**Hand-over after the visit to the silicon-device laboratory**

They need a floor-standing rapid thermal annealing furnace that treats one wafer at a time for seconds or minutes. Their present furnace heats too slowly, and dopants drift. We expect to sell 40 a year.

**Process**
- Silicon wafers, 100 mm across and 0.525 mm thick, about 8,000 a year, loaded by hand.
- Heating at 100 °C/s, short peaks at 1,100 °C and ten-minute soaks at 950 °C. Temperature across the wafer within 2%.
- Vacuum to 1e-5 mbar, or gas at atmospheric pressure. Five process gases, ammonia and oxygen among them, plus a purge.

**Site**
- The bay allows 600 mm of width and 950 mm of depth, with neighbours on both sides. All services come from behind, and the furnace must roll out for service.
- At most 220 kg dry, for the raised floor.
- The wafer's place must be no higher than 1,350 mm above the floor.
- 400 V three-phase with neutral and earth, 63 A. Water at 20 °C, 10 L/min, 2 to 4 bar. Air at 6 bar in 6 mm tube.
- Connections: gas 1/4 inch face seal, water hose 13 mm, roughing pump KF25, exhaust KF16, extraction duct 50.8 mm.

**Operator**
- Opening, shutting and securing the chamber may take no more than 50 N by hand.
- It must be impossible to heat with the chamber unsecured or the cooling lost.
- They wipe the chamber out often and want all of its floor within reach.

**Money and making**
Parts and labour should stay under 40,000 euros. We are a small-batch machine and sheet-metal shop. There is no budget for moulds or casting tools, and one fitter builds each furnace.

---

**What the wafer asks for**

The wafer weighs 9.5 g. At 100 °C/s it takes up 9.5 g × 0.9 J/gK × 100 K/s = 0.9 kW. At 1,100 °C its two faces radiate about 2.2 kW (0.0157 m² × 0.7 × 201 kW/m²). So it must absorb about 3.1 kW.

A heated graphite plate is the simple choice, but one of 120 x 10 mm weighs 204 g. It needs 204 g × 1.7 J/gK × 100 K/s = 35 kW for the ramp alone, out of the 43 kW that the supply gives, and it stays hot afterwards. Light heats the wafer directly, with no hot plate beside it, so I choose halogen lamps and water-cooled walls.

Twelve stock lamps of 2.5 kW make 30 kW. Four on each phase draw 10,000 / 230 = 43.5 A, inside the 63 A supply. The lamps stand 15.5 mm apart and are heated over 200 mm, so the lit field of 200 x 186 mm reaches well past the wafer's edge. The wafer covers 7,854 / 37,200 = 21% of it, or 6.3 kW at full power before losses.

**How the chamber opens**

A front drawer would have to carry the chamber floor with its pump, gas and pyrometer connections. A powered vertical lift needs guides, a drive and guarding, which 32 wafers a day don't pay for. A hinged lid leaves pump, gas and pyrometer on the fixed half and bares the whole floor for wiping. Only lamp and fan power, an earth lead, water and a few signals cross the hinge.

The hinge axis lies in the plane of the bedplate's top, 182 mm behind the chamber's middle. The sealing land therefore comes down square on the O-ring. At 47.5° the middle of the lid's face has risen 182 × sin 47.5° = 134 mm.

**Stacking it into the bay**

The hood is 472 mm wide. A 130 mm gate valve beside it makes 602 mm, already too wide. Behind the chamber, the valve would meet the hinge and hoses. So manifold, gate valve and turbo pump hang under the bedplate, gas and water lie behind them, and the switchgear stands in the lower tier. A stainless tray with a drain and a leak switch lies under the water manifolds. The wafer ends up 1,185 mm above the floor.

The frame is 40 x 40 slot profile, sawn and bolted, which needs no tools of its own. Deck (12.7 mm) and lid plate (7.94 mm) are 6061 aluminium. In steel they would add 17 kg, and about 6.5 kg of that would be in the lid.

**A window that holds one bar**

The quartz window is 220 mm across and 14.6 mm thick, and rests on a PTFE pad at a mean radius of about 107.5 mm. Its stress at the middle is 1.19 × 0.1 MPa × (107.5/14.6)² = 6.5 MPa. I keep quartz under 7 MPa. This sum leaves out heat: the middle runs hotter than the cooled rim and puts the rim in tension. That stress must be worked out for the ten-minute soak before release.

Beyond 186 mm the window is opaque quartz, fused on. Both FFKM rings sit at least 6 mm outside the clear part, shaded from the lamps.

**Keeping the walls cold**

At full power the water warms by 30 kW / (0.167 kg/s × 4.19 kJ/kgK) = 43 K. The flow switch trips under 8 L/min. There the return reaches 74 °C, so the hoses are reinforced EPDM rated for 120 °C.

Bedplate, upper chamber and reflector are fed in parallel. In the bedplate an outer ring cools the seal. An inner way, 8 mm wide, swings out in five lobes to a radius of 86 mm, because a plain ring round the pyrometer would leave the lit floor between the two uncooled.

The reflector is 6061, with gun-drilled water ways. A fan blows through its 96 holes of 6 mm and out round the lamps' seals.

**Sealing, latching and locking the lid**

The main O-ring is 5 mm in a groove 3.9 mm deep, squeezed 22% to a metal stop. The dovetail's 4.3 mm mouth keeps it in place when the lid lifts.

Two hooks joined by the handle bar reach under rollers, and their cams draw the lid down 2.5 mm. The bar is of aluminium and sits on arms of the hooks, 130 mm from their pivots; a steel one at 61 mm, close to the hooks' backs, would take up to 100 N. Air cylinders then push 8 mm bolts into the hooks.

Two 250 N gas springs act 82 mm from the hinge when shut. Pressed in that far, each pushes with an estimated 320 N, giving about 52 N m against a lid of about 40 kg. Open, their lever grows to 105 mm. One alone then gives 26 N m, less than the open lid's estimated 36 N m, so a self-latching stay must keep it off the operator's hands. Its place, and a release that needs no hand under the lid, have still to be worked out. Stronger springs would ease the lift but make the lid harder to pull down.

**Reading the wafer, feeding the gas**

Three quartz pins hold the wafer 10 mm above the bedplate. A 5 µm pyrometer reads its back through sapphire; the quartz window passes little lamp light at that wavelength. Its range starts at 150 °C, but lightly doped silicon lets 5 µm light through up to about 600 °C, so a plug-in thermocouple covers the range below that. It is pulled out for runs over 1,000 °C; how the lamps are steered up to 600 °C in those runs is still open and must be settled before release.

Five lines have flow controllers and the purge has a needle valve. A stainless box on the extraction duct encloses the gas panel's face seals, except those where the site's own lines join the rear inlets. From the box to the chamber the gas line's joints are welded, except one face seal under the bedplate.

**No heat unless it is safe**

Both leads of the lamp contactor's coil pass two safety relays. One watches the stop button, lid switch and hook sensors. The other watches water flow, lamp air and four thermostats. Each needs a manual reset.

**Making forty a year**

- The steel vacuum parts that we make are 316L, mostly cut from plate, ring and bar. Water covers are welded in and the part is stress-relieved before its sealing faces are finished, so the large parts keep 0.76 mm of stock for that cut.
- Deck and lid plate are routed from plate; arms and hooks are milled.
- Covers are laser-cut; those that are folded have an inside radius equal to the sheet's thickness.
- Lamps, turbo pump, valves, gauges, castors, gas springs and switchgear are bought.

**Order for one fitter**

1. Build the lower tier with castors, tray and switchgear, then the upper tier.
2. Fit the gas panel, leak-test it and close its box. Stand the pump stack in the frame on a jack.
3. Add the top frame and water manifolds, then the deck with its bedplate.
4. Clamp the pump stack to its neck first, then take its weight on the hanger nuts, so that nothing strains the neck.
5. Build the lid aside, lift its 40 kg on with a hoist and pin it. Choose hinge shims of 0.3 to 1.52 mm so that it lies flat on its seal.
6. Fit the guard, lay hoses and wiring, then fit hood, panels and wafer pins.

**Check against the brief**

- Wafer size: met, on pins set on an 80 mm circle.
- 100 °C/s, 1,100 °C peaks, 2% across the wafer: to be tested.
- Ten minutes at 950 °C: to be tested.
- 1e-5 mbar: to be tested.
- Gas at atmospheric pressure: to be tested at full gas flow; the exhaust's check valve opens at 30 mbar.
- Five gases and a purge, and the listed connections, all from behind: met. Ammonia attacks FKM, so the seals of the chamber, manifold, flow controllers, vacuum valves and exhaust are of an ammonia-resistant FFKM, which is dearer. Their life in ammonia is to be tested. The turbo pump's own seals meet only what roughing leaves of it; the pump's maker must still confirm them. Only the controller's program keeps ammonia and oxygen apart, and together they can explode in the hot chamber. A hard-wired interlock between their valves must be designed.
- Wiping: met. Pins and thermocouple lift out, and the open lid leaves at least 95 mm of height at the rear edge of the chamber's floor.
- Bay: met, 525 mm wide and 840 mm deep, with castors swung out and the stop button counted.
- Rolls out: met, on four levelling castors rated for 250 kg each.
- Mass: met, 194 kg dry.
- Wafer height: met, 1,195 mm with the castors' pads fully down.
- Supply: met, at most 45 A a phase (43.5 A for the lamps and 1.5 A for the controls); the neutral may reach an estimated 52 A.
- Water: 10 L/min carries the heat with the 43 K rise above; that it flows at 2 bar is to be tested.
- Hand force: to be tested. A steel bar 61 mm from the hooks' pivots would take an estimated 52 N for the first degree of lift, and 85 to 100 N as the hooks squeeze the seal. At 130 mm the seal takes at most 100 × 61/130 = 47 N. For the lift the bar stands 478 mm from the hinge instead of 411 mm, and aluminium saves 0.5 N m in spite of the hooks' arms: (52 × 0.411 - 0.5)/0.478 = 44 N. Pulling the open lid down against its springs takes an estimated 48 N at most. All three are estimates near the limit, and FFKM can be stiffer than FKM, so all three forces must still be measured with that seal fitted.
- No heat when unsecured or uncooled: missed, as the lock bolts' switches reach only the controller, not the safety relays. A third safety relay must watch them and cut the lamps; it must be a narrow type, as the devices leave only 33 of the control rail's 390 mm. The stop relay can't do it, as it also feeds the valves that throw the bolts. The third relay's reset, its contacts in the coil's leads and its plug on the board have still to be worked out. The lamps also hang on one contactor, and if its contacts weld, no safety relay can cut them. A second one must go in series, with its mirror contact in the reset loop; the power rail has 70 mm free for its 55 mm. To be tested on each furnace.
- 8,000 wafers a year: to be tested.
- 40,000 euros: not costed. The hand-moved lid, stock lamps, bolted frame and absence of moulds serve it; the FFKM seals work against it.

Weak spots remain. Water spilt on the deck can run through the gas springs' slots into the electrical bay, so a drained gutter must hang under each. The way of its drain, past the frame, the lid switch and the wiring, has still to be worked out. No partition parts the reflector's water fittings from the lamp contacts; one must be added that lets the lamps' air out. It has to let the neutral leads through as well, and to part off the plugs in the reflector's sides, so its shape has still to be worked out. The lamp-air switch sits in warm exhaust air, so its temperature must be measured on the first furnace.

The model below doesn't have the stay, the third safety relay, the second contactor, the gas interlock, the gutters and the partition yet. All of them hold up its release, because people could be hurt.

design.py (build123d, millimetres) builds the pieces and their assembly, and ends with product, the parts list, where each made piece names the folder of its shop programs. Part 1 of 7:

FILE: design.py
"""Rapid thermal annealing furnace with a clamshell lid: sizes, features, pieces, the stages of assembly, hoses and wiring."""

import math
from contextlib import contextmanager
from functools import cache, partial

from build123d import *


X, Y, Z, ORIGIN = Vector(1, 0, 0), Vector(0, 1, 0), Vector(0, 0, 1), (0, 0, 0)
SIDES = (-1, 1)
HANDS = {-1: "left", 1: "right"}


def polar(radius, angle, *more, about=(0, 0)):
    return (about[0] + radius * math.cos(math.radians(angle)), about[1] + radius * math.sin(math.radians(angle)), *more)


def corners(x, y, *more, about=(0, 0)):
    return [(about[0] + i * x, about[1] + j * y, *more) for i in SIDES for j in SIDES]


def pair(spot, across=0, up=0):
    return [(spot[0] + side * across, spot[1] + side * up) for side in SIDES]


# ---- Threads, screws and sheet
G18, G14, G38, VCR = 9.73, 13.16, 16.66, 14.29  # major diameters of G1/8, G1/4, G3/8 and 9/16-18
PITCH = {3: 0.5, 4: 0.7, 5: 0.8, 6: 1, 8: 1.25, 10: 1.5, 12: 1.75, G18: 0.907, G14: 1.337, G38: 1.337, VCR: 1.411}
CLEAR = {3: 3.4, 4: 4.5, 5: 5.5, 6: 6.6, 8: 9}
CAP_HEAD = {3: 5.5, 4: 7, 5: 8.5, 6: 10, 8: 13}
CAP_KEY = {3: 2.5, 4: 3, 5: 4, 6: 5, 8: 6}
BUTTON_HEAD = {3: 5.7, 4: 7.6, 5: 9.5, 6: 10.5, 8: 14}
BUTTON_KEY = {3: 2, 4: 2.5, 5: 3, 6: 4, 8: 5}
NUT = {4: (7, 3.2), 6: (10, 5.2)}  # across flats, high
PANEL, SHEET = 1.52, 1.9  # covers; plates that are tapped

# ---- Frame: two tiers of slot profile 40 x 40, slot 8
WIDTH, DEPTH, PROFILE = 500, 800, 40
SLOT, SLOT_LIP, SLOT_ROOM, SLOT_DEEP, SLOT_SKIN = 8, 4.5, 20, 12.25, 1
BARREL_D, BARREL_DEEP, BARREL_IN, CONNECTOR_UNDER = 20, 16, 20, 8.5
HALF = PROFILE / 2
POST_X, POST_Y = WIDTH / 2 - HALF, DEPTH / 2 - HALF
INNER_X, INNER_Y = POST_X - HALF, POST_Y - HALF
BASE_Z, TIER_Z, DESK_Z, TOP_Z = 82, 727, 1032, 1132
STEP_Y, MID_RAIL_Y = -315, 95
LINK_L, LINK_SKINS = STEP_Y - HALF + INNER_Y, (0, 90, 180)
TOP_RAIL_L = DEPTH / 2 - STEP_Y + HALF
TOP_RAIL_Y = (DEPTH - TOP_RAIL_L) / 2
TIER_SCREW_YS, RAIL_SINK = (-230, 290), 14
CAP_T = 3
FLOOR_SCREWS = [*corners(POST_X, 200), (0, -POST_Y), (0, POST_Y)]

# ---- Levelling castors; the wheel trails toward +x
CASTOR_PLATE, CASTOR_HOLES, CASTOR_T, CASTOR_RACE = 73, 58, 6, 56
CASTOR_TURNS = {(-1, -1): -18, (1, -1): -103, (-1, 1): -18, (1, 1): 190}
BELL_ZS, BELL_RS = (16, 35, 73), (33, 34.5, 29)  # rim, belly, crown
CASTOR_TRAIL, WHEEL_D, WHEEL_W, AXLE_D, FORK_W = 36, 50, 25, 8, 44
THUMB_D, THUMB_ZS, THUMB_WINDOW, THUMB_WINDOW_Z, THUMB_WINDOW_ANGLE = 42, (40, 56), (34, 20), 49.5, 120
FOOT_X, FOOT_D, FOOT_ZS, FOOT_LIFT = -8, 36, (4, 20), 10  # the pad lifts the wheel 10 off the floor
FOOT_THREAD, FOOT_FLAT, FOOT_COLLAR = 12, 5, (16, 2)
FOOT_TRAVEL = FOOT_ZS[0] + FOOT_LIFT

# ---- Covers
PANEL_RECESS, PANEL_GAP, PANEL_SCREW_IN = 5, 1, 13
LOWER_H, LOWER_Z = TIER_Z - BASE_Z - 2 * PROFILE, (TIER_Z + BASE_Z) / 2
UPPER_H, UPPER_Z = TOP_Z - TIER_Z - 2 * PROFILE, (TOP_Z + TIER_Z) / 2
UPPER_W, UPPER_Y = INNER_Y - STEP_Y - HALF, (INNER_Y + STEP_Y + HALF) / 2
CONTROL_H, CONTROL_Z = DESK_Z - TIER_Z - 2 * PROFILE, (DESK_Z + TIER_Z) / 2
CONTROL_Y, CONTROL_TAB, CONTROL_CORNER, DESK_GASKET = -POST_Y - SLOT / 2, 7, 35, 7.5
GRIP, GRIP_HOLE = (140, 35), (132, 27)
FRONT_GRIPS, LOWER_GRIPS, UPPER_GRIPS = (96, 188), (193, 188), (179, 68)  # from the panel's middle
BUTTON_X, BUTTON_Z, BUTTON_HOLE = 105, 913.5, 22.3
PANEL_TAB_UP, CONTROL_EARTH = -100, (-160, -50)  # earthing tabs
FILLER_T = 7.94

# ---- Deck; heights of deck and lid count from its top
DECK_T = 12.7
DECK_Z = TOP_Z + DECK_T
DECK_FRONT, DECK_NOTCH, DECK_BACK, EAR_X = STEP_Y - HALF, -298, 110, 155
DECK_BORE, DECK_SCREW_YS, DECK_REAR_SCREW_X, DECK_SINK = 248, (-275, -110, 40), 110, 6.7
FASCIA_SCREW_X, FASCIA_FOOT_X, FASCIA_WINDOW_XS, FASCIA_WINDOW_Z = 70, 120, (150.5, 178), -54
CHAMBER_Y = -150
DECK_EARTH = (-114, -216)

# ---- Vacuum flanges: outside, recess, tube, bore
KF = {16: (30, 17.2, 19.05, 16), 25: (40, 26.2, 25.4, 22.1), 40: (55, 41.2, 44.4, 40)}
KF_RECESS, KF_RIM, KF_WEB, KF_SLOPE = 2.5, 3, 3.9, math.tan(math.radians(15))

# ---- Bedplate
BED_D, BED_H, BED_SCREW_R, BED_SCREWS = 279, 30, 132, 6
SKIM = 0.76  # stock on faces that seal or seat; it is cut after welding and stress relief
MAIN_SEAL, MAIN_GROOVE = (230, 5), 3.9  # squeezed 22% to a metal stop
MAIN_SEAL_R = sum(MAIN_SEAL) / 2
DOVETAIL_FLOOR, DOVETAIL_ANGLE, DOVETAIL_ENTRY = 8.8, 60, 9  # the mouth of 4.3 holds the cord of 5, which fills 77%
DOVETAIL_MOUTH = DOVETAIL_FLOOR - 2 * MAIN_GROOVE / math.tan(math.radians(DOVETAIL_ANGLE))
BED_CHANNELS, CHANNEL_W, CHANNEL_DEEP = (36, 109), 14, 14
COVER_W, COVER_T, COVER_PLAY = 22, 4.76, 0.2
LOBES, LOBE_R = [(-25, 0), (30, 60), (120, 150), (180, 205), (245, 295)], 86  # between these angles the inner water way swings out under the lit floor
MEANDER_W, MEANDER_DEEP, MEANDER_SEAT, NIPPLE_LAND = 8, 18, 7, 16  # its cover reaches 7 past its middle line
WATER_D, BOSS_D, BOSS_L, BOSS_NECK, BOSS_THREAD_L = 8, 19.05, 26, (13, 8), 10
PORT_R, NECK_L, NECK_SOCKET, SCREEN_SEAT = 70, 50, 3, (46, 1.5)
DIFFUSER_SEAT, DIFFUSER_ROOM, DIFFUSER_HOLE, DIFFUSER_SCREW_X = (42, 4), (26, 8), 2, 17
SIGHT_D, SAPPHIRE, SAPPHIRE_GAP, SIGHT_SEAL = 10, (20, 2), 0.1, (13, 2)
HOLDER_D, HOLDER_H, HOLDER_FLOOR, HOLDER_BORE, HOLDER_RELIEF, HOLDER_SCREW_R = 40, 19, 4, 12, (18.6, 3), 15
PYROMETER_THREAD, PYROMETER_PITCH, PYROMETER_L = 18, 1, 80
PROBE_R, PROBE_ANGLE, PROBE_HOLE, PROBE_PLUG, PROBE_SHEATH, PROBE_TIP_R, PROBE_PRELOAD = 66, 225, 3.5, 3, 0.5, 8, 0.2
PROBE_SEAL, PROBE_SEAT, PROBE_HEX = (11, 2), (24, SKIM), 19  # the seat is spot-faced after welding
SMALL_GROOVE = (2.7, 1.5)  # squeezes a cord of 2 by 25%
PROBE_AT, BED_THERMOSTAT_AT = polar(PROBE_R, PROBE_ANGLE), polar(72, 315)
PIN_D, PIN_L, PIN_TIP, PIN_R, PIN_SEAT, WAFER = 3, 16, (1.5, 3), 40, 6, (100, 0.525, 32.5)
THERMOSTAT_HOLES = 24

# ---- Upper chamber
RING_D, RING_H, CAVITY_D, CAVITY_EDGE, RING_EDGE = 330, 22, 190, 2, 0.5
FACE_DS, FACE_RECESS, RELIEF_D, FACE_STEP = (226, 246), 3, 273, 0.5  # the sealing land stands between two recesses; the outer land clears the bedplate
RING_SCREWS, RING_SCREW_R, RING_SINK, RING_SCREW_TURN = 10, 144, 9, -6
JACK_THREAD, JACK_L, LIFT_R = 6, 12, 154
BODY_H, RIM_D, RIM_H, SIDE_SPOT, SIDE_UP = 33, 344, 8, 16, 16
WINDOW_D, WINDOW_T, WINDOW_PLAY, PAD_T = 220, 14.6, 0.5, 0.5  # ground from plate of 15; 6.5 MPa under 1 bar
WINDOW_CLEAR = 186  # beyond it the window is opaque, and shades its seals
WINDOW_SEAL, WINDOW_GROOVE, WATER_SEAL, WATER_GROOVE = (198, 4), (5.4, 2.55), (12, 2), 1.5  # squeezed 24 and 25%
WINDOW_SEAL_R, WINDOW_POCKET = (WINDOW_SEAL[0] + WINDOW_GROOVE[0]) / 2, WINDOW_T + 2 * PAD_T  # the rings hug their grooves' inner walls
JACKET_R, JACKET_PORT_X = 127, 25
JACKET_GAP = math.degrees(math.asin(JACKET_PORT_X / JACKET_R))
JACKET_PORTS = [polar(JACKET_R, 90 - side * JACKET_GAP) for side in SIDES]
WALL_THERMOSTAT_AT, WALL_THERMOSTAT_WAY = (-46, -147), (38, 21)  # on the chamber body, through the lid plate
PLATE_SCREWS = [polar(156, angle) for angle in (55, 125, 235, 270, 305)]

# ---- Lid, as it lies shut
LID_ANGLE, LATCH_ANGLE = 47.5, 55
HINGE, PIVOT = (32, BED_H), (-318, 35)  # y, z
HINGE_SCREW, PIVOT_SCREW, BUSH_FLANGE, END_PLAY = 12, 10, 1, 0.2
PLATE_Z, PLATE_T, PLATE_X, PLATE_YS = BED_H + RING_H + BODY_H, 7.94, 232, (-334, 85)
PLATE_TOP = PLATE_Z + PLATE_T
BOSS_WAY, NOTCH_X, NOTCH_W, NOTCH_YS, NOTCH_LAP, NOTCH_SCREW = 22, 206, 30, (-85, -31), 12, 9
ARM_X, ARM_T, ARM_FOOT, ARM_SCREW_YS = 173, 15.88, 14, (-280, -20, 45)
ARM_OUT = ARM_X + ARM_T
BLOCK_T, HINGE_BLOCK_L, HINGE_FEET, HINGE_DOWELS, DOWEL_D = 19.05, 64, 12, 25, 4
SHIM_T = 0.91  # chosen from 0.3 to 1.52 when the lid is levelled on its seal
HINGE_FACE = ARM_X - BUSH_FLANGE - END_PLAY
HINGE_SEAT = 20 - (ARM_OUT + END_PLAY - HINGE_FACE)
HOOK_OUT, HOOK_T, PIVOT_SEAT = HINGE_FACE, 19, HINGE_SEAT
HOOK_TRACK, HOOK_STOP_SEAT, STOP_PIN_L, STOP_R, STOP_ANGLE = 6, 6, 22, 14, -80
HOOK_BACK = [(29, -84, 10), (-20, -86, 14), (-108, -108, 13), (-108, -79, 13), (-41, -62, 14), (-42, -2, 14), (-25, 17, 10), (21, 17, 17), (21, -26, 17)]  # from the toe round the handle's arm to the jaw: y, z and radius, from the pivot
HOOK_THROAT = DECK_FRONT - PIVOT[0] - 2  # the hook reaches round the deck's ear
CAM_R, CAM_LEAD, CAM_ANGLE, ROLLER_D, ROLLER_HOLE = 69, 2.5, 36, 16, 9
ROLLER_Z = PIVOT[1] - CAM_R + ROLLER_D / 2
CATCH_X, CATCH_T, CATCH_L, CATCH_SCREWS, ROLLER_WASHER = 174, 12, 32, 11, (6.4, 17, 3)
HANDLE_AT, HANDLE_D, COLLAR_D, COLLAR_L, COLLAR_FLOOR, END_THREAD = (-94, -90), 19.05, 28, 10, 3, (6, 16)  # 130 from the pivot, for the hand's force
HANDLE_END = HOOK_OUT - HOOK_T - COLLAR_FLOOR
BOLT_AT, BOLT_D, BOLT_HOLE, BOLT_L, BOLT_STROKE, BOLT_STUD, BOLT_SLOT = (35.5, -69.5), 8, 9, 26, 10, (4, 7), (1.2, 1.5)
LOCK_BLOCK, LOCK_FACE, CYLINDER_ROD, CYLINDER_HOLES = (30, 36), HOOK_OUT - HOOK_T - 1.5, 8, 20
LOCK_Y, LOCK_Z = PIVOT[0] + BOLT_AT[0], PIVOT[1] + BOLT_AT[1]
LOCK_SCREWS = [(0, 17), (0, 29)]  # across and along the block
NOSE_Y, NOSE_ZS = 45, (-59, -72)  # the flat that the hook's sensor sees, from the pivot
SENSOR_D, SENSOR_L, SENSOR_GAP, SENSOR_OUT, SENSOR_NUT = 12, 35, 1.5, 10, (17, 4)  # it loses the hook 3 degrees from home, within the cam's dwell of 8
SENSOR_AT = (HOOK_OUT - HOOK_T + SENSOR_D / 2, PIVOT[0] + NOSE_Y + SENSOR_GAP + SENSOR_OUT, PIVOT[1] + sum(NOSE_ZS) / 2)  # on its bracket's face
BRACKET_W, BRACKET_FOOT, BRACKET_SCREWS = 22, 30, (13, 24)
KEY_AT, SWITCH_HOLES = (ARM_X + ARM_T / 2, -215), 22
SPRING_X, SPRING_FOOT, SPRING_HEAD, SPRING_FORCE = 204, (-243, -DECK_T / 2), (-66, 75), 250  # the hand lifts with 44 N and pulls down with 48 N at most
EYE_PIN, EYE_W, PIN_STUD, PIN_SLOT, PIN_END = 8, 10, (6, 8), (1.2, 1.5), 192
EYE_SEAT = 25 - (SPRING_X + EYE_W / 2 + END_PLAY - ARM_OUT)
SPRING_SLOT = ((SPRING_X - 5.5, SPRING_X + 5.5), (-258, -200))

# ---- Lamp house, from the lid plate's top
LAMPS, LAMP_PITCH, LAMP_UP, LAMP_L, LAMP_D, TROUGH_D, LAMP_HOUSE = 12, 15.5, 14, 290, 10, 14, 190
LAMP_DIMPLE = 0.7
LAMP_YS = [LAMP_PITCH * (k - (LAMPS - 1) / 2) for k in range(LAMPS)]
REFLECTOR, REFLECTOR_SCREWS = (224, 220, 43), corners(100, 104.5)
WATER_XS, WATER_UP, HEADER_Y, HEADER_PAST, AIR_XS, AIR_D = (-75, -25, 25, 75), 32, 95, 2, (-92, -58, -42, -8, 8, 42, 58, 92), 6
HEADERS = [(-1, -HEADER_Y, WATER_XS[3]), (-1, HEADER_Y, WATER_XS[1]), (1, HEADER_Y, WATER_XS[2])]  # drilled from this side, at y, as far as x
MIRROR_T, MIRROR_SCREW_Y, MIRROR_DROP = 12.7, 4 * LAMP_PITCH, 3
MIRROR_X = (REFLECTOR[0] - MIRROR_T) / 2
SOCKET_SCREW_X, BUS_X, BUS_W, BUS_T, BUS_UP, BUS_ROW, BUS_END = 165, 198, 31.75, 3, 20, 8, 5.25
PHASE_YS = (-4 * LAMP_PITCH, 0, 4 * LAMP_PITCH)
PHASE_FEET, PHASE_FEEDS, NEUTRAL_FEET, NEUTRAL_FEEDS = (9, 24), (-12,), (-50, 50), (66, 84)  # along each bar
CABLE_LUG_T, CABLE_LUG_REACH, CABLE_LUG_H = 1.8, 10.5, 18  # palm; the barrel stands upright, so far from the stud
CLINCH = {3: (4.2, 6.3, 1.5), 5: (6.4, 8.7, 2)}  # shank, body, high
FAN, FAN_T, FAN_BORE, FAN_HOLES = 120, 38, 114, 105
SHADE_D, SHADE_SPOKE = 52, 7
PLENUM, PLENUM_SKIRT, PLENUM_SCREW = (REFLECTOR[0] + 2 * SHEET, 188, 36), 13, (55, 7)
LID_THERMOSTAT_X, LAMP_AIR_AT = 50, (84, 0)
HOLDER_Y, HOSE_HOLDER_SCREW_X, LOOM_XS, CLIP_REACH, CLIP_UP, LID_EARTHS = 68, 50, (-174, 174), 20, 13, {"lid earth": (-140, -30), "hood earth": (-105, 40)}
NEUTRAL_Y, SIDE_CLIP = 10, (65, 8)
CLIP_XS = [x - math.copysign(CLIP_REACH, x) for x in LOOM_XS]

# ---- Hood and guard
HOOD_SHEET, HOOD_X, HOOD_YS, HOOD_ZS = 1.52, 236, (-338, 89), (83, 280)
HOOD_IN = HOOD_X - HOOD_SHEET
LUG_T, LUG_W, LUG_LEG, LUG_X, LUG_YS, LUG_HOLE = 3.04, 24, 24, 220, (-299, 5), 5.2
BAFFLE_Z = PLATE_TOP + REFLECTOR[2] + PLENUM[2] + FAN_T - 8  # parts the fan's intake from the hot air
VENT_W, VENT_PITCH, HOOD_TAB = 6, 14, (-120, 115)
TRIM = (3.5, 7)
GUARD_X, GUARD_FRONT, GUARD_BACK, GUARD_H, GUARD_FOOT, GUARD_SCREW_YS = 246, 18, 398, 236, 28, (150, 250, 340)
GUARD_Z = TOP_Z + SHEET
GUARD_FAN, ROOF_L, ROOF_LIP, ROOF_SCREW_XS = (110, 125), 155, 22, (-200, 0, 200)
LOOP_HOLE = (400, (135, 345))

# ---- Vacuum: manifold, gate valve and turbo pump hang under the bedplate
PUMP_Y = CHAMBER_Y + PORT_R
ISO_F, ISO_T, ISO_BORE, ISO_RECESS, ISO_BOLT_R = 130, 12, 64, (70, 4.5), 55
MANIFOLD_H, MANIFOLD_D, MANIFOLD_BARREL, MANIFOLD_NECK, MANIFOLD_SOCKET = 152, 74, 96, 114, 4
MANIFOLD_Z = DECK_Z - NECK_L - KF_WEB - MANIFOLD_H
PORT_UPS, STUB_L, STUB_FACE = {25: 61, 16: 42}, 36, 66
GATE_H, GATE_STROKE = 70, 78
GATE_Z = MANIFOLD_Z + MANIFOLD_SOCKET - ISO_T - KF_WEB - GATE_H / 2
TURBO_Z = GATE_Z - GATE_H / 2 - KF_WEB
VALVE_REACH, VALVE_STROKE, CHECK_L, BELLOWS_L = {25: 50, 16: 40}, {25: 18, 16: 12}, 60, 100
TEE_L, TEE_D, TEE_NECK, TEE_BRANCH, TEE_SOCKET = 70, 40, 14, 20, 14.5
ROUGH_X, ROUGH_Z, EXHAUST_Z = STUB_FACE + KF_WEB + VALVE_REACH[25], MANIFOLD_Z + PORT_UPS[25], MANIFOLD_Z + PORT_UPS[16]
FORELINE_Z = ROUGH_Z - VALVE_REACH[25] - 2 * KF_WEB - BELLOWS_L - TEE_L / 2
BACKING_Z = FORELINE_Z - TEE_L / 2 - KF_WEB - VALVE_REACH[16]
PIPE_STARTS = {25: PUMP_Y + TEE_SOCKET + STUB_L + BELLOWS_L + 2 * KF_WEB, 16: PUMP_Y + STUB_FACE + CHECK_L + BELLOWS_L + 3 * KF_WEB}
PORT_FACE, PORT_PLATE_T, PORT_SCREWS = INNER_Y + 42, 3.04, 32
HANGER_AT, HANGER_D, HANGER_T, HANGER_ROD, HANGER_GAP = (80, -15), 15.875, 6.35, 50, 16  # two nuts on each rod set the pump's height, 5 either way
HANGER_Z = MANIFOLD_Z + MANIFOLD_SOCKET
HANGER_L = round(TOP_Z - HANGER_Z - HANGER_T - HANGER_GAP)

# ---- Gas: five metered lines and the purge, which sweeps the manifold from its far end
GAS_LINES, GAS_PITCH, GAS_UP = 6, 30, 12.7
GAS_XS = [GAS_PITCH * (k - GAS_LINES) for k in range(GAS_LINES)]
GAS_PLATE_Z, GAS_PLATE_YS, GAS_PLATE_SCREW_YS = TIER_Z + PROFILE + SHEET, (5, INNER_Y - SHEET - 0.5), (80, 250)
GAS_Z = GAS_PLATE_Z + GAS_UP
GAS_TUBE, GAS_WALL, GAS_BEND, GAS_HOLE = 6.35, 0.9, 20, 6.4
VCR_BORE, VCR_BEAD, VCR_NOSE, VCR_THREAD, VCR_RELIEF, VCR_PITCH, GASKET_T = 4.6, (7.85, 0.4), 12.2, (4.8, 15.7), 2.5, PITCH[VCR], 0.7
NIPPLE_L, NIPPLE_HEX, NIPPLE_HEX_END = 48, 15.875, 24
UNION_L, FLOW_L, GAS_VALVE_L, FILTER_L, GLAND_L = 20, 124, 60, 80, 28
GAS_BAR, GAS_STUB, PLUG_L = 16, 8, 8
INLET_Y = INNER_Y - SHEET - 22
FLOW_Y = INLET_Y - UNION_L - FLOW_L / 2
GAS_VALVE_Y = FLOW_Y - (FLOW_L + GAS_VALVE_L) / 2 - UNION_L
NIPPLE_Y = GAS_VALVE_Y - GAS_VALVE_L / 2 - UNION_L
GAS_BAR_L, GAS_BAR_AT, GAS_BAR_SCREW = GAS_LINES * GAS_PITCH, (sum(GAS_XS) / GAS_LINES, NIPPLE_Y - NIPPLE_L - GAS_STUB - GAS_BAR / 2), 2 * GAS_PITCH
FILTER_X, GAS_RISER_X, GAS_CROSS_Z = GAS_BAR_AT[0] + GAS_BAR_L / 2 + GAS_STUB, 158, 1050
BED_NIPPLE_Z = BED_H - DIFFUSER_ROOM[1] - NIPPLE_L
GLAND_AT = (0, CHAMBER_Y - PORT_R, DECK_Z + BED_NIPPLE_Z - GASKET_T)
GAS_PATH = [(FILTER_X + FILTER_L, GAS_BAR_AT[1], GAS_Z), (GAS_RISER_X, GAS_BAR_AT[1], GAS_Z), (GAS_RISER_X, GLAND_AT[1], GAS_Z),
            (GAS_RISER_X, GLAND_AT[1], GAS_CROSS_Z), (0, GLAND_AT[1], GAS_CROSS_Z), (0, GLAND_AT[1], GLAND_AT[2] - GLAND_L)]
FLOW_FEET, GAS_VALVE_FEET = [(-9, -34.5), (9, 34.5)], [(-9, -9), (9, 9)]

# ---- Air and extraction
ISLAND, ISLAND_AT, ISLAND_SCREW, ISLAND_PITCH = (44, 150, 60), (50, 262), 60, 10.5
REGULATOR_AT, REGULATOR_SCREW = (178, 930), 25
EXTRACT_AT, EXTRACT_TUBE, EXTRACT_L, EXTRACT_SCREWS = (GAS_BAR_AT[0], 929), (50.8, 47.6), 36, 36
# The gas box holds 7 litres. Air enters by about 2,200 mm2 of notches, holes and seams, at 3.6 m/s and 28 m3/h when its switch shuts at 20 Pa.
BOX_XS, BOX_FRONT, BOX_GAP = (-196, -14), 56, 0.3  # inside
BOX_STEPS, BOX_ROOFS = (204, 302), (78, 122, 189)  # where the roof rises; its heights over valves, flow controllers and inlets
BOX_FOOT, BOX_SCREW_OUT, BOX_SCREW_YS, BOX_NOTCH, PILOT_WAY, PLUG_WAY = 17, 11, (102, 228), 8, 12, 13
FLOW_PLUG_Y, BOX_SWITCH_AT = FLOW_Y + 30, (GAS_XS[0], 268)
VANE_HOLE, VANE_SCREWS = 7, 17

# ---- Water
WATER_BLOCK, WATER_BLOCK_X, WATER_FRONT = (135, 44.45, 25.4), 10, 13
WATER_GALLERY, WATER_GALLERY_Y, WATER_RISER, WATER_MAIN_X, WATER_SCREW_XS = 11.8, 12, 10, 125, (50, 100)
WATER_Z, WATER_BACK = TOP_Z - PROFILE - WATER_BLOCK[2] / 2, WATER_BLOCK[1] - WATER_FRONT
INLINE_L, WATER_PIPE_L = 70, 170
HOSE_D = 12  # hot water hose DN8: the return reaches 74 C at 30 kW and the least flow
TRAY_T, TRAY_Z, TRAY_YS, TRAY_RIM, TRAY_EAR_YS = 1.21, 600, (-185, 345), 35, (-150, 300)
DRAIN_TUBE, DRAIN_AT, DRAIN_L = (15.875, 13.475), (0, 19), 50  # its sill lies over the leak switch's level
LEAK_AT = (-150, -60)
REAR_SCREW_XS = (-170, 0, 170)

# ---- Electrics
POWER_Y, POWER_EAR_Y, POWER_ZS, TONGUE = -200, -218, (BASE_Z + 6, TIER_Z - 2), (270, 925)
POWER_RAIL_Z, CONTROL_RAIL_Z, DIN_L, DIN_H, DIN_SCREW_X = 235, 600, 390, 7.5, 187
DUCT, DUCT_ZS, DUCT_SCREW_X = (330, 30, 60), (490, 708), 120
RELAY, RELAY_XS, RELAY_Z, RELAY_SCREW = (45, 58, 30), (-60, 0, 60), 385, 24
SINK, SINK_BASE, SINK_FIN, SINK_FINS, SINK_X, SINK_SCREWS = (260, 130, 70), 12, 3, 20, 15, (122, 47)
SINK_WINDOW, SINK_THERMOSTAT_X = (226, 76), 108
GROMMET_HOLE, GROMMETS = 36, {"mains": (-150, 125), "low": (150, 125), "signal": (170, 440)}
ZERO_EARTHS = {"control 0 V": (-126, 760), "pump 0 V": (-90, 760)}  # where each 24 V supply's minus is earthed
FILTER, FILTER_AT, FILTER_FEET = (110, 220, 90), (-120, 40), (40, 120)
EARTH_BAR_L, EARTH_PITCH, LOWER_BAR_AT, UPPER_BAR_Z, FRAME_EARTH_Y = 130, 9, (70, 60), 790, 60
GLAND_HOLE_AT, ISOLATOR_AT, ISOLATOR_SCREWS, FAN_HOLE, FILTER_FAN_AT, OUTLET_AT, ETHERNET_AT = (-40, 190), (-145, 480), 18, 125, (110, 230), (110, 480), (-30, 520)
BOARD, BOARD_CORNER, BOARD_Z, STANDOFF, PLUG_PITCH = (240, 140, 1.6), 3, 845, 10, 3.81
BOARD_HOLES = [(x, y) for x in (-113, 0, 113) for y in (-63, 63)]
RAIL_DEVICES = {  # article, (wide, high, deep), grams
    "Main breaker": ("circuit breaker 4-pole C63 400 V, 72 wide, with rail claws", (72, 85, 70), 480),
    "Contactor": ("contactor 3-pole 65 A with mirror contact, coil 24 V DC 5 W with suppressor", (55, 110, 115), 860),
    "Fuse holder": ("fuse holder 3-pole 14 x 51 with semiconductor fuses 50 A", (81, 108, 75), 330),
    "Control breaker": ("circuit breaker 1-pole C6 230 V", (18, 85, 70), 120),
    "Power terminal": ("rail distribution terminal 16 mm2 100 A, six ways", (28, 70, 50), 60),
    "Earth terminal": ("rail earth terminal 16 mm2, five ways", (36, 70, 50), 85),
    "Power supply": ("rail power supply 24 V 10 A 240 W, 15 A for 5 s", (60, 125, 115), 750),
    "Pump supply": ("rail power supply 24 V 5 A 120 W", (40, 125, 115), 432),
    "Controller": ("PLC CPU, 14 in, 10 out, Ethernet and RS-485, 110 wide, 24 V", (110, 100, 75), 415),
    "Temperature controller": ("fast PID temperature controller for rail, 24 V", (45, 100, 110), 250),
    "Safety relay": ("safety relay 24 V, pulse-tested inputs, monitored manual reset, 3 NO", (45, 100, 110), 193),
}
POWER_ROW = [("Main breaker", -135), ("Contactor", -60), ("Fuse holder", 15), ("Control breaker", 70), ("Control breaker", 88), ("Power terminal", 116), ("Earth terminal", 150)]
CONTROL_ROW = [("Power supply", -145), ("Pump supply", -95), ("Controller", -18), ("Temperature controller", 60), ("Safety relay", 106), ("Safety relay", 152)]

# ---- Wiring and hoses
TIE_H, LOOM_Z = 6, 452
TIES = {  # what carries the mount, where, the way it looks, and the way of the slot if it clips into one
    "lamps 1": ("Power plate-1", (105, POWER_Y, LOOM_Z), -Y), "lamps 2": ("Power plate-1", (-125, POWER_Y, LOOM_Z), -Y),
    **{f"{HANDS[i]} {key}": (f"{on}-{k}", (i * x, y, z), out or X * -i, slot) for k, i in enumerate(SIDES, 1) for key, on, (x, y, z), out, slot in (
        ("riser", "Lower side rail", (INNER_X, -265, TIER_Z - HALF), None, Y), ("post", "Step post", (POST_X, STEP_Y + HALF, 945), Y, Z),
        ("top", "Top side rail", (POST_X, -130, TOP_Z - PROFILE), -Z, Y), ("sill", "Upper side rail", (POST_X, -90, TIER_Z + PROFILE), Z, Y))},
    **{key: (f"Water manifold-{1 + (x < 0)}", (x, MID_RAIL_Y, TOP_Z - PROFILE - WATER_BLOCK[2]), -Z) for key, x in (("left air", -75), ("right air", 75), ("roughing", 120))},
    "supplies 1": ("Power plate-1", (30, POWER_Y, 158), -Y), "supplies 2": ("Power plate-1", (-110, POWER_Y, 158), -Y), "supplies 3": ("Power plate-1", (-192, POWER_Y, 360), -Y),
    "controls": ("Power plate-1", (192, POWER_Y, 535), -Y),
    "bond 1": ("Power plate-1", (197, POWER_Y + SHEET, 260), Y), "bond 2": ("Power plate-1", (197, POWER_Y + SHEET, 510), Y), "bond 3": ("Power plate-1", (197, POWER_Y + SHEET, 700), Y),
    "network 1": ("Drip tray-1", (110, -20, TRAY_Z), -Z), "network 2": ("Drip tray-1", (0, 190, TRAY_Z), -Z),
    "fan 1": ("Drip tray-1", (175, -40, TRAY_Z), -Z), "fan 2": ("Drip tray-1", (175, 240, TRAY_Z), -Z),
    "front earth": ("Floor-1", (-30, -290, BASE_Z), Z),
    "gas 1": ("Gas plate-1", (-228, 135, GAS_PLATE_Z), Z), "gas 2": ("Gas box side-1", (BOX_XS[0] - PANEL, 226, 875), -X),
    "backing": ("Gas plate-1", (88, 120, GAS_PLATE_Z), Z),
    "rear earth 1": ("Gas plate-1", (190, 70, GAS_PLATE_Z), Z), "rear earth 2": ("Rear post-2", (POST_X, INNER_Y, 900), -Y, Z),
    "rear earth 3": ("Top side rail-2", (INNER_X, 305, TOP_Z - HALF), -X, Y),
    "rear 1": ("Top side rail-2", (POST_X, 170, TOP_Z - PROFILE), -Z, Y), "rear 2": ("Rear cover-1", (115, 365, GUARD_Z), Z),
}
CUTS = {  # the free lengths of each harness, in the order of its runs
    "Mains cable": [30, 42, 325, 355], "Isolator to filter": [610], "Filter to breaker": [230], "Breaker to contactor": [155], "Neutral link": [425],
    "Contactor to fuses": [170], "Fuse to relay L1": [75], "Fuse to relay L2": [64], "Fuse to relay L3": [73], "Control feed L3": [165], "Control feed L2": [230],
    "Supply feeds": [70, 85, 110, 135, 145, 270, 145, 57, 120], "Lamp loom": [205, 215, 97, 52, 62, 52, 80, 70, 330, 255, 245, 245, 375, 100, 150, 47, 68, 46, 115,
    220, 225, 46, 70], "Filter earth": [130], "Frame earth": [160], "Rail earth": [385], "Upper bar earth": [370, 260, 200, 220], "Supply panel earth": [405],
    "Lower left panel earth": [395], "Lower right panel earth": [305], "Front panel earth": [265, 275], "Upper left panel earth": [355],
    "Upper right panel earth": [400], "Control panel earth": [375], "Deck earth": [425], "Fascia earth": [340], "Rear earths": [385, 360, 220, 230, 75, 150, 305],
    "Hood earth": [145], "Inputs": [180], "Outputs": [180], "Heat control": [125], "Stop relay": [230], "Cooling relay": [230], "Supply": [280],
    "Turbo supply": [270], "Coil": [115, 70, 85, 70, 285], "Power controls": [88, 75, 75, 75, 130, 190, 16, 80, 145, 42, 125, 65, 125, 42, 145, 240, 340, 290, 355],
    "Network": [615, 255, 165], "Buttons": [60, 85, 195, 75], "Wide range gauge": [250], "Capacitance gauge": [155], "Left lock": [255], "Right lock": [255],
    "Thermocouple": [320], "Pyrometer": [335], "Bed thermostat": [325], "Lid switch": [215], "Leak switch": [375], "Turbo": [325], "Gas loom": [90, 113, 136, 159,
    187, 63, 72, 240, 235, 160, 170, 200, 235, 270, 305, 210, 155], "Valve loom": [110, 88, 255, 340, 370], "Rear loom": [100, 80, 60, 150, 255, 315, 220, 295, 85,
    225, 245, 375, 190, 28, 75, 65, 145, 140, 215], "Gas pilot 1": [150], "Gas pilot 2": [195], "Gas pilot 3": [245], "Gas pilot 4": [300], "Gas pilot 5": [355],
    "Gas pilot 6": [410], "Gate shut air": [240], "Gate open air": [325], "Left lock air": [64, 64, 340, 390, 380], "Right lock air": [64, 64, 300, 390, 380],
    "Roughing air": [360, 175], "Backing air": [260, 300], "Air feed": [195], "Reflector return": [87, 395], "Chamber return": [72, 395], "Chamber feed": [72, 395],
    "Reflector feed": [87, 395], "Bed feed": [200], "Bed link": [240], "Bed return": [225], "Control 0 V earth": [95], "Pump 0 V earth": [95], "Bus": [130],
    "Left hook": [300], "Right hook": [280],
}

# ======== Features: each works on the part that is being built


def core(d, pitch=None):
    """The tap drill."""
    return round(d - (pitch or PITCH[d]), 1) if d < 14 else round(2 * (d - (pitch or PITCH[d]))) / 2


def listed(items):
    return items if isinstance(items, list) else [items]


def at(point, up=Z, along=None):
    """The place whose z points up and whose x points along."""
    return Plane(origin=point, x_dir=along or (Y if abs(up.X) > 0.9 else X), z_dir=up).location


def span(size):
    return sorted(size) if isinstance(size, tuple) else (-size / 2, size / 2)


def block(x, y, z, mode=Mode.ADD, radius=0):
    """Each size is (from, to), or a length about 0; radius rounds the edges along z."""
    (x0, x1), (y0, y1), (z0, z1) = span(x), span(y), span(z)
    with BuildSketch(Plane.XY.offset(z0)) as outline:
        with Locations(((x0 + x1) / 2, (y0 + y1) / 2)):
            RectangleRounded(x1 - x0, y1 - y0, radius) if radius else Rectangle(x1 - x0, y1 - y0)
    extrude(outline.sketch, z1 - z0, mode=mode)


def pocket(x, y, z, radius=0):
    block(x, y, z, Mode.SUBTRACT, radius)


def rod(d, length, starts=ORIGIN, way=Z, mode=Mode.ADD):
    with Locations(*[at(start, way) for start in listed(starts)]):
        Cylinder(d / 2, length, align=(Align.CENTER, Align.CENTER, Align.MIN), mode=mode)


def drill(d, depth, starts=ORIGIN, way=Z):
    rod(d, depth, starts, way, Mode.SUBTRACT)


def tap(d, depth, starts=ORIGIN, way=Z):
    """A blind thread, drilled three pitches deeper."""
    drill(core(d), depth + 3 * PITCH[d], starts, way)
    drill(d, depth, starts, way)


def sunk(d, depth, head, starts, way):
    """A clearance hole with a counterbore of depth head."""
    drill(CLEAR[d], depth, starts, way)
    drill(CAP_HEAD[d] + 1, head, starts, way)


def hexagon(flats, length, start=ORIGIN, way=Z, mode=Mode.ADD):
    with BuildSketch(Plane(at(start, way))) as outline:
        RegularPolygon(flats / 2, 6, major_radius=False)
    extrude(outline.sketch, length, mode=mode)


def prism(points, length, plane=Plane.XY, mode=Mode.ADD):
    """An outline of (u, v) or (u, v, corner radius), extruded."""
    with BuildSketch(plane) as outline:
        Polygon(*[point[:2] for point in points], align=None)
        for u, v, radius in [point for point in points if len(point) == 3]:
            fillet(outline.vertices().sort_by_distance((u, v, 0))[0], radius)
    extrude(outline.sketch, length, dir=plane.z_dir, mode=mode)


def mirrored(half):
    """A whole outline from its right half."""
    return [*half, *[(-u, *rest) for u, *rest in half[::-1]]]


def turned(points, mode=Mode.ADD):
    """A section of (radius, z), revolved."""
    with BuildSketch(Plane.XZ) as section:
        Polygon(*points, align=None)
    revolve(section.sketch, Axis.Z, mode=mode)


def ring(bore, d, z, mode=Mode.ADD):
    z0, z1 = span(z)
    turned([(bore / 2, z0), (d / 2, z0), (d / 2, z1), (bore / 2, z1)], mode)


def groove(radius, wide, z):
    ring(2 * radius - wide, 2 * radius + wide, z, Mode.SUBTRACT)


def arc_slot(radius, wide, start, sweep, depth, plane):
    with BuildSketch(plane) as slot:
        with BuildLine():
            for side in SIDES:
                CenterArc((0, 0), radius + side * wide / 2, start, sweep)
            for end, turn in ((start, -90), (start + sweep, 90)):
                ThreePointArc(polar(radius - wide / 2, end), polar(wide / 2, end + turn, about=polar(radius, end)), polar(radius + wide / 2, end))
        make_face()
    extrude(slot.sketch, depth, dir=plane.z_dir, mode=Mode.SUBTRACT)


def slots(long, wide, centres, depth, plane=Plane.XY, turn=0):
    with BuildSketch(plane) as pattern:
        with Locations(*centres):
            SlotOverall(long, wide, rotation=turn)
    extrude(pattern.sketch, depth, dir=plane.z_dir, mode=Mode.SUBTRACT)


def flange(t, middle, out, up, wide, high):
    """Bends a flat up by 90 degrees, inside radius t. middle: of the edge where its outer face ends, 2 t short of the flange's outside."""
    with BuildSketch(Plane(origin=middle, x_dir=out, z_dir=out.cross(up))) as section:
        with Locations((0, 2 * t)):
            Circle(2 * t)
            Circle(t, mode=Mode.SUBTRACT)
        Rectangle(2 * t, 2 * t, align=Align.MIN, mode=Mode.INTERSECT)
        with Locations((t, 2 * t)):
            Rectangle(t, high - 2 * t, align=Align.MIN)
    extrude(section.sketch, wide / 2, both=True)


# ======== The list of pieces

PIECES, MAKERS = {}, {}


def entered(name, **entry):
    def enter(function):
        PIECES[name], MAKERS[name] = entry, cache(function)
        return function
    return enter


def made(name, material, finish, **words):
    return entered(name, folder=name.lower().replace(" ", "_"), material=material, finish=finish, **words)


def bought(name, article, material, finish, grams, *threads, **words):
    return entered(name, bought=article, material=material, finish=finish, grams=grams, **({"threads": list(threads)} if threads else {}), **words)


def thread(is_male, d, start, end, pitch=None):
    """Between two points, or two heights on z."""
    start, end = ([*v] if isinstance(v, tuple) else [0, 0, v] for v in (start, end))
    return {"male": is_male, "d": d, "pitch": pitch or PITCH[d], "from": start, "to": end}


male, female = partial(thread, True), partial(thread, False)
WHITE = "#f1f1ee paint"

# ======== Standard parts


def make_cap_screw(d, length):
    with BuildPart() as screw:
        head = CAP_HEAD[d] / 2
        turned([(0, -length), (d / 2, -length), (d / 2, 0), (head, 0), (head, 0.9 * d), (head - 0.1 * d, d), (0, d)])
        hexagon(CAP_KEY[d], 0.55 * d, (0, 0, d), -Z, Mode.SUBTRACT)
    return screw.part


def make_button_screw(d, length):
    with BuildPart() as screw:
        head, high = BUTTON_HEAD[d] / 2, 0.55 * d
        turned([(0, -length), (d / 2, -length), (d / 2, 0), (head, 0), (head, 0.15 * high), (0.9 * head, 0.4 * high), (0.4 * head, high), (0, high)])
        hexagon(BUTTON_KEY[d], 0.6 * high, (0, 0, high), -Z, Mode.SUBTRACT)
    return screw.part


def make_nut(d, flats, high):
    with BuildPart() as nut:
        hexagon(flats, high)
        drill(d, high)
    return nut.part


def make_washer(bore, d, thick):
    with BuildPart() as washer:
        ring(bore, d, (0, thick))
    return washer.part


def make_pin(d, length, way=Z):
    with BuildPart() as pin:
        rod(d, length, way=way)
    return pin.part


def make_o_ring(bore, cord):
    with BuildPart() as seal:
        Torus((bore + cord) / 2, cord / 2)
    return seal.part


for size in NUT:
    entered(f"Nut M{size}", bought=f"ISO4032 M{size}")(partial(make_nut, size, *NUT[size]))
entered("Washer M6", bought="ISO7089 M6")(partial(make_washer, 6.4, 12, 1.6))


# ======== Frame


def profile(length, closed=(), barrels=False, screws=(), tapped=()):
    """About its middle. closed: the faces, by their angle, whose slot has a skin; barrels and screws go in from +y; tapped: the ends."""
    floor = HALF - SLOT_DEEP
    with BuildPart() as bar:
        with BuildSketch():
            RectangleRounded(PROFILE, PROFILE, 1.5)
            Circle(core(8) / 2, mode=Mode.SUBTRACT)
            for angle in (0, 90, 180, 270):
                mouth = HALF - SLOT_SKIN if angle in closed else HALF
                half = [(5.25, floor), (SLOT_ROOM / 2, 12.5), (SLOT_ROOM / 2, HALF - SLOT_LIP), (SLOT / 2, HALF - SLOT_LIP), (SLOT / 2, mouth)]
                Polygon(*mirrored(half), align=None, rotation=angle - 90, mode=Mode.SUBTRACT)
        extrude(amount=length / 2, both=True)
        if barrels:
            drill(BARREL_D, BARREL_DEEP, [(0, HALF, end * (length / 2 - BARREL_IN)) for end in SIDES], -Y)
        if screws:
            sunk(8, PROFILE, RAIL_SINK, [(0, HALF, z) for z in screws], -Y)
        for end in tapped:
            drill(8, 20, (0, 0, end * length / 2), Z * -end)
    return bar.part


extruded = partial(made, material="aluminium 6063-T6", finish="aluminium")


@extruded("Lower post")
def make_lower_post():
    return profile(TIER_Z - BASE_Z, (0, 90), tapped=[-1])


@extruded("Front post")
def make_front_post():
    return profile(DESK_Z - TIER_Z, (0, 90))


@extruded("Rear post")
def make_rear_post():
    return profile(UPPER_H + PROFILE, (0, 90), tapped=[1])


@extruded("Step post")
def make_step_post():
    return profile(UPPER_H, (0, 180), screws=[DESK_Z - HALF - UPPER_Z], tapped=SIDES)


@extruded("Base side rail")
def make_base_side_rail():
    return profile(2 * INNER_Y, barrels=True)


@extruded("Base cross rail")
def make_base_cross_rail():
    return profile(2 * INNER_X, [0], barrels=True)


@extruded("Lower side rail")
def make_lower_side_rail():
    return profile(2 * INNER_Y, barrels=True)


@extruded("Cross rail")
def make_cross_rail():
    return profile(2 * INNER_X, [0], barrels=True)


@extruded("Upper side rail")
def make_upper_side_rail():
    with BuildPart() as rail:
        add(profile(2 * INNER_Y, (0, 180), barrels=True, screws=TIER_SCREW_YS))
        sunk(8, PROFILE, RAIL_SINK, (0, -HALF, STEP_Y), Y)
    return rail.part


@extruded("Desk rail")
def make_desk_rail():
    return profile(2 * INNER_X, (0, 270), barrels=True)


@extruded("Desk link")
def make_desk_link():
    with BuildPart() as link:
        add(profile(LINK_L, LINK_SKINS))
        drill(CLEAR[8], LINK_L, (0, 0, -LINK_L / 2))
    return link.part


@extruded("Top side rail")
def make_top_side_rail():
    return profile(TOP_RAIL_L, [0], screws=[STEP_Y - TOP_RAIL_Y, POST_Y - TOP_RAIL_Y])


@extruded("Top cross rail")
def make_top_cross_rail():
    return profile(2 * INNER_X, barrels=True)

def make_slot_nut(d):
    """Its shoulders lie on z = 0, and the slot runs along x."""
    with BuildPart() as nut:
        prism(mirrored([(4.35, -6.4), (6.75, -4), (6.75, 0), (3.9, 0), (3.9, 1.2)]), 20, Plane.YZ.offset(-10))
        drill(d, 8, (0, 0, -6.4))
    return nut.part


for size in (5, 6, 8):
    bought(f"Slot nut M{size}", f"T-slot nut for profile, slot 8, M{size}, steel", "mild steel", "zinc steel", 14, female(size, 1.2, -6.4))(partial(make_slot_nut, size))


@bought("Rail connector", "universal connector for profile, slot 8, barrel 20 with screw M6, toothed for earthing", "zinc", "zinc steel", 28, male(6, 10, -11))
def make_rail_connector():
    with BuildPart() as connector:
        rod(BARREL_D, BARREL_DEEP - 0.5, (0, CONNECTOR_UNDER - BARREL_DEEP, BARREL_IN), Y)
        rod(6, BARREL_IN + 11, (0, 0, -11))
    return connector.part


@bought("End cap", "end cap for profile 40 x 40", "PA6-GF30", "black plastic", 8)
def make_end_cap():
    with BuildPart() as cap:
        block(PROFILE, PROFILE, (0, CAP_T), radius=2)
        rod(core(8) + 0.04, 8, way=-Z)
    return cap.part


@bought("Slot cover", "cover strip for slot 8, red", "PP", "#b5121b plastic", 2)
def make_slot_cover():
    with BuildPart() as strip:
        half = [(6, -1), (6, 0), (4, 0), (4, SLOT_LIP), (4.4, SLOT_LIP), (3.8, 6.5), (3, 6.5), (3, 0)]
        prism(mirrored(half), TOP_Z - PROFILE - DESK_Z)
    return strip.part


@made("Filler strip", "PVC", "light grey plastic")
def make_filler_strip():
    """It stands in the slots of both posts and of the link."""
    with BuildPart() as strip:
        edge, tongue = LINK_L / 2 - 0.2, SLOT_DEEP - 0.1
        half = [(edge, 0), (edge, 8, 2), (LINK_L / 2 + tongue, 8), (LINK_L / 2 + tongue, CONTROL_H), (edge, CONTROL_H, 2), (edge, CONTROL_H + tongue)]
        prism(mirrored(half), FILLER_T, Plane.YZ.offset(-FILLER_T / 2))
    return strip.part


CASTOR = "levelling castor, wheel 50, height 82 + 10, plate 73, 250 kg"


@bought("Castor plate", CASTOR, "steel", "zinc steel", 260)
def make_castor_plate():
    with BuildPart() as plate:
        block(CASTOR_PLATE, CASTOR_PLATE, (BASE_Z - CASTOR_T, BASE_Z), radius=7)
        drill(CLEAR[8], CASTOR_T, corners(CASTOR_HOLES / 2, CASTOR_HOLES / 2, BASE_Z), -Z)
        rod(CASTOR_RACE, BASE_Z - CASTOR_T - BELL_ZS[2], (0, 0, BELL_ZS[2]))
    return plate.part


def foot_shank(z, play=0, mode=Mode.ADD):
    """The spindle's section: its flat keeps it from turning with the thumb wheel."""
    with BuildSketch(Plane(origin=(FOOT_X, 0, z[0]))) as section:
        Circle(FOOT_THREAD / 2 + play)
        with Locations((FOOT_FLAT + play, 0)):
            Rectangle(FOOT_THREAD, FOOT_THREAD, align=(Align.MIN, Align.CENTER), mode=Mode.SUBTRACT)
    extrude(section.sketch, z[1] - z[0], mode=mode)


@bought("Castor housing", CASTOR, "aluminium A380", "#dcdcd6 paint", 380)
def make_castor_housing():
    """A die-cast bell over the pad, with an oval window on either side of the thumb wheel, and two lobed cheeks round the wheel."""
    rim, belly, crown = zip(BELL_RS, BELL_ZS)
    with BuildPart() as housing:
        prism([(8, 42), (28, 12, 10), (61, 12, 16), (38, crown[1] - 2, 6), (8, crown[1] - 2)], FORK_W, Plane.XZ.offset(-FORK_W / 2))
        fillet([edge for edge in housing.edges().filter_by(Plane.XZ) if edge.center().X > 10], 2)
        with BuildSketch(Plane.XZ) as bell:
            with BuildLine():
                Polyline(crown, (0, crown[1]), (0, rim[1]), rim)
                ThreePointArc(rim, belly, crown)
            make_face()
            chamfer(bell.vertices().filter_by(lambda corner: corner.X > 1), 1.5)
        revolve(bell.sketch, Axis.Z)
        drill(WHEEL_D + 6, WHEEL_W + 2, (CASTOR_TRAIL, -WHEEL_W / 2 - 1, WHEEL_D / 2), Y)
        pocket((CASTOR_TRAIL, CASTOR_TRAIL + WHEEL_D), WHEEL_W + 2, (0, WHEEL_D + 3))
        for side in SIDES:
            angle = side * THUMB_WINDOW_ANGLE
            with BuildSketch(Plane(origin=polar(14, angle, THUMB_WINDOW_Z), x_dir=polar(1, angle + 90), z_dir=polar(1, angle))) as window:
                Ellipse(THUMB_WINDOW[0] / 2, THUMB_WINDOW[1] / 2)
            extrude(window.sketch, 30, mode=Mode.SUBTRACT)
        drill(FOOT_D + 1, FOOT_ZS[1], (FOOT_X, 0, 0))
        foot_shank((FOOT_ZS[1], THUMB_ZS[0]), 0.1, Mode.SUBTRACT)
        drill(THUMB_D + 2, THUMB_ZS[1] - THUMB_ZS[0] + 0.2, (FOOT_X, 0, THUMB_ZS[1]), -Z)
        drill(FOOT_COLLAR[0] + 0.5, BASE_Z, (FOOT_X, 0, THUMB_ZS[1]))
        rod(AXLE_D, FORK_W, (CASTOR_TRAIL, -FORK_W / 2, WHEEL_D / 2), Y)
        for side in SIDES:
            rod(AXLE_D + 3, 1, (CASTOR_TRAIL, side * FORK_W / 2, WHEEL_D / 2), Y * side)
    return housing.part


@bought("Castor spindle", CASTOR, "steel", "zinc steel", 80, male(FOOT_THREAD, (FOOT_X, 0, FOOT_ZS[1]), (FOOT_X, 0, THUMB_ZS[1] + FOOT_TRAVEL)))
def make_castor_spindle():
    """Its disc stops it at the top, and its collar at the bottom."""
    top = THUMB_ZS[1] + FOOT_TRAVEL
    with BuildPart() as spindle:
        rod(FOOT_D, 3, (FOOT_X, 0, FOOT_ZS[1]), -Z)
        foot_shank((FOOT_ZS[1], top))
        rod(*FOOT_COLLAR, (FOOT_X, 0, top))
    return spindle.part


@bought("Castor pad", CASTOR, "rubber", "black rubber", 20)
def make_castor_pad():
    with BuildPart() as pad:
        rod(FOOT_D, FOOT_ZS[1] - 3 - FOOT_ZS[0], (FOOT_X, 0, FOOT_ZS[0]))
        chamfer(pad.edges().sort_by(Axis.Z)[0], 1.5)
    return pad.part


@bought("Castor thumb wheel", CASTOR, "PA6", "#7a1512 plastic", 15, female(FOOT_THREAD, *[(FOOT_X, 0, z) for z in THUMB_ZS]))
def make_castor_thumb_wheel():
    """The spindle's nut, captive in the bell."""
    low, high = THUMB_ZS
    with BuildPart() as wheel:
        rod(THUMB_D, high - low, (FOOT_X, 0, low))
        drill(FOOT_THREAD, high - low, (FOOT_X, 0, low))
        drill(7, high - low, [polar(THUMB_D / 2 + 1.5, 45 * k, low, about=(FOOT_X, 0)) for k in range(8)])
    return wheel.part


@bought("Castor wheel", CASTOR, "PA6", "black plastic", 55)
def make_castor_wheel():
    hub = (CASTOR_TRAIL, -WHEEL_W / 2, WHEEL_D / 2)
    with BuildPart() as wheel:
        rod(WHEEL_D, WHEEL_W, hub, Y)
        fillet(wheel.edges().filter_by(GeomType.CIRCLE), 4)
        drill(AXLE_D + 0.1, WHEEL_W, hub, Y)
    return wheel.part


# ======== Covers: the outer face lies on z = 0 and looks to +z


def panel_screws(wide, high, across, upright):
    """(x, y, the way to the profile that carries its block). across, upright: whether those edges have a screw in the middle."""
    x, y = wide / 2 - PANEL_SCREW_IN, high / 2 - PANEL_SCREW_IN
    return [(i * x, j * y, X * i) for i in SIDES for j in ((-1, 0, 1) if upright else SIDES)] + [(0, j * y, Y * j) for j in SIDES if across]


COVERS = {"Front panel": (2 * INNER_X, LOWER_H, FRONT_GRIPS, False, True), "Lower side panel": (2 * INNER_Y, LOWER_H, LOWER_GRIPS, True, True),
          "Upper side panel": (UPPER_W, UPPER_H, UPPER_GRIPS, True, False)}
painted = partial(made, material="steel DC01", finish=WHITE)


def cover(wide, high, grips, across, upright):
    with BuildPart() as panel:
        with BuildSketch():
            RectangleRounded(wide - 2 * PANEL_GAP, high - 2 * PANEL_GAP, 2)
            with Locations(*[(side * grips[0], grips[1]) for side in SIDES]):
                RectangleRounded(*GRIP_HOLE, 1, mode=Mode.SUBTRACT)
        extrude(amount=-PANEL)
        drill(6, PANEL, [(x, y, 0) for x, y, _ in panel_screws(wide, high, across, upright)], -Z)
    return panel.part


@painted("Front panel")
def make_front_panel():
    return cover(*COVERS["Front panel"])


@painted("Lower side panel")
def make_lower_side_panel():
    return cover(*COVERS["Lower side panel"])


@painted("Upper side panel")
def make_upper_side_panel():
    return cover(*COVERS["Upper side panel"])


@painted("Control panel")
def make_control_panel():
    """Its four tabs stand in the frame's slots."""
    with BuildPart() as panel:
        block(2 * INNER_X - 0.6, CONTROL_H - 0.6, (-PANEL, 0))
        block(2 * (INNER_X + CONTROL_TAB), CONTROL_H - 2 * CONTROL_CORNER, (-PANEL, 0), radius=2)
        block(2 * (INNER_X - CONTROL_CORNER), CONTROL_H + 2 * CONTROL_TAB, (-PANEL, 0), radius=2)
        drill(BUTTON_HOLE, PANEL, [(k * BUTTON_X, BUTTON_Z - CONTROL_Z, 0) for k in (-1, 0, 1)], -Z)
    return panel.part


@made("Panel gasket", "rubber EPDM", "black rubber")
def make_panel_gasket():
    with BuildPart() as strip:
        block(DESK_GASKET, DESK_GASKET, 2 * (INNER_X - CONTROL_CORNER) - 10)
    return strip.part


@bought("Panel block", "clip-in panel block for slot 8, with steel nut M5", "PA6-GF30", "black plastic", 12, female(5, 0, -14))
def make_panel_block():
    """The panel lies on z = 0, and the profile toward +x."""
    slot = PANEL_RECESS + PANEL - HALF
    with BuildPart() as holder:
        block((-9, PANEL_SCREW_IN), 18, (-22, 0))
        lip = PANEL_SCREW_IN + SLOT_LIP
        for side in SIDES:
            claw = [(PANEL_SCREW_IN, 4), (lip, 4), (lip, 4.5), (lip + 2.5, 3.6), (lip + 2.5, 2.6), (PANEL_SCREW_IN, 2.6)]
            prism([(x, slot + side * z) for x, z in claw], 18, Plane.XZ.offset(-9))
        drill(5, 14, way=-Z)
    return holder.part
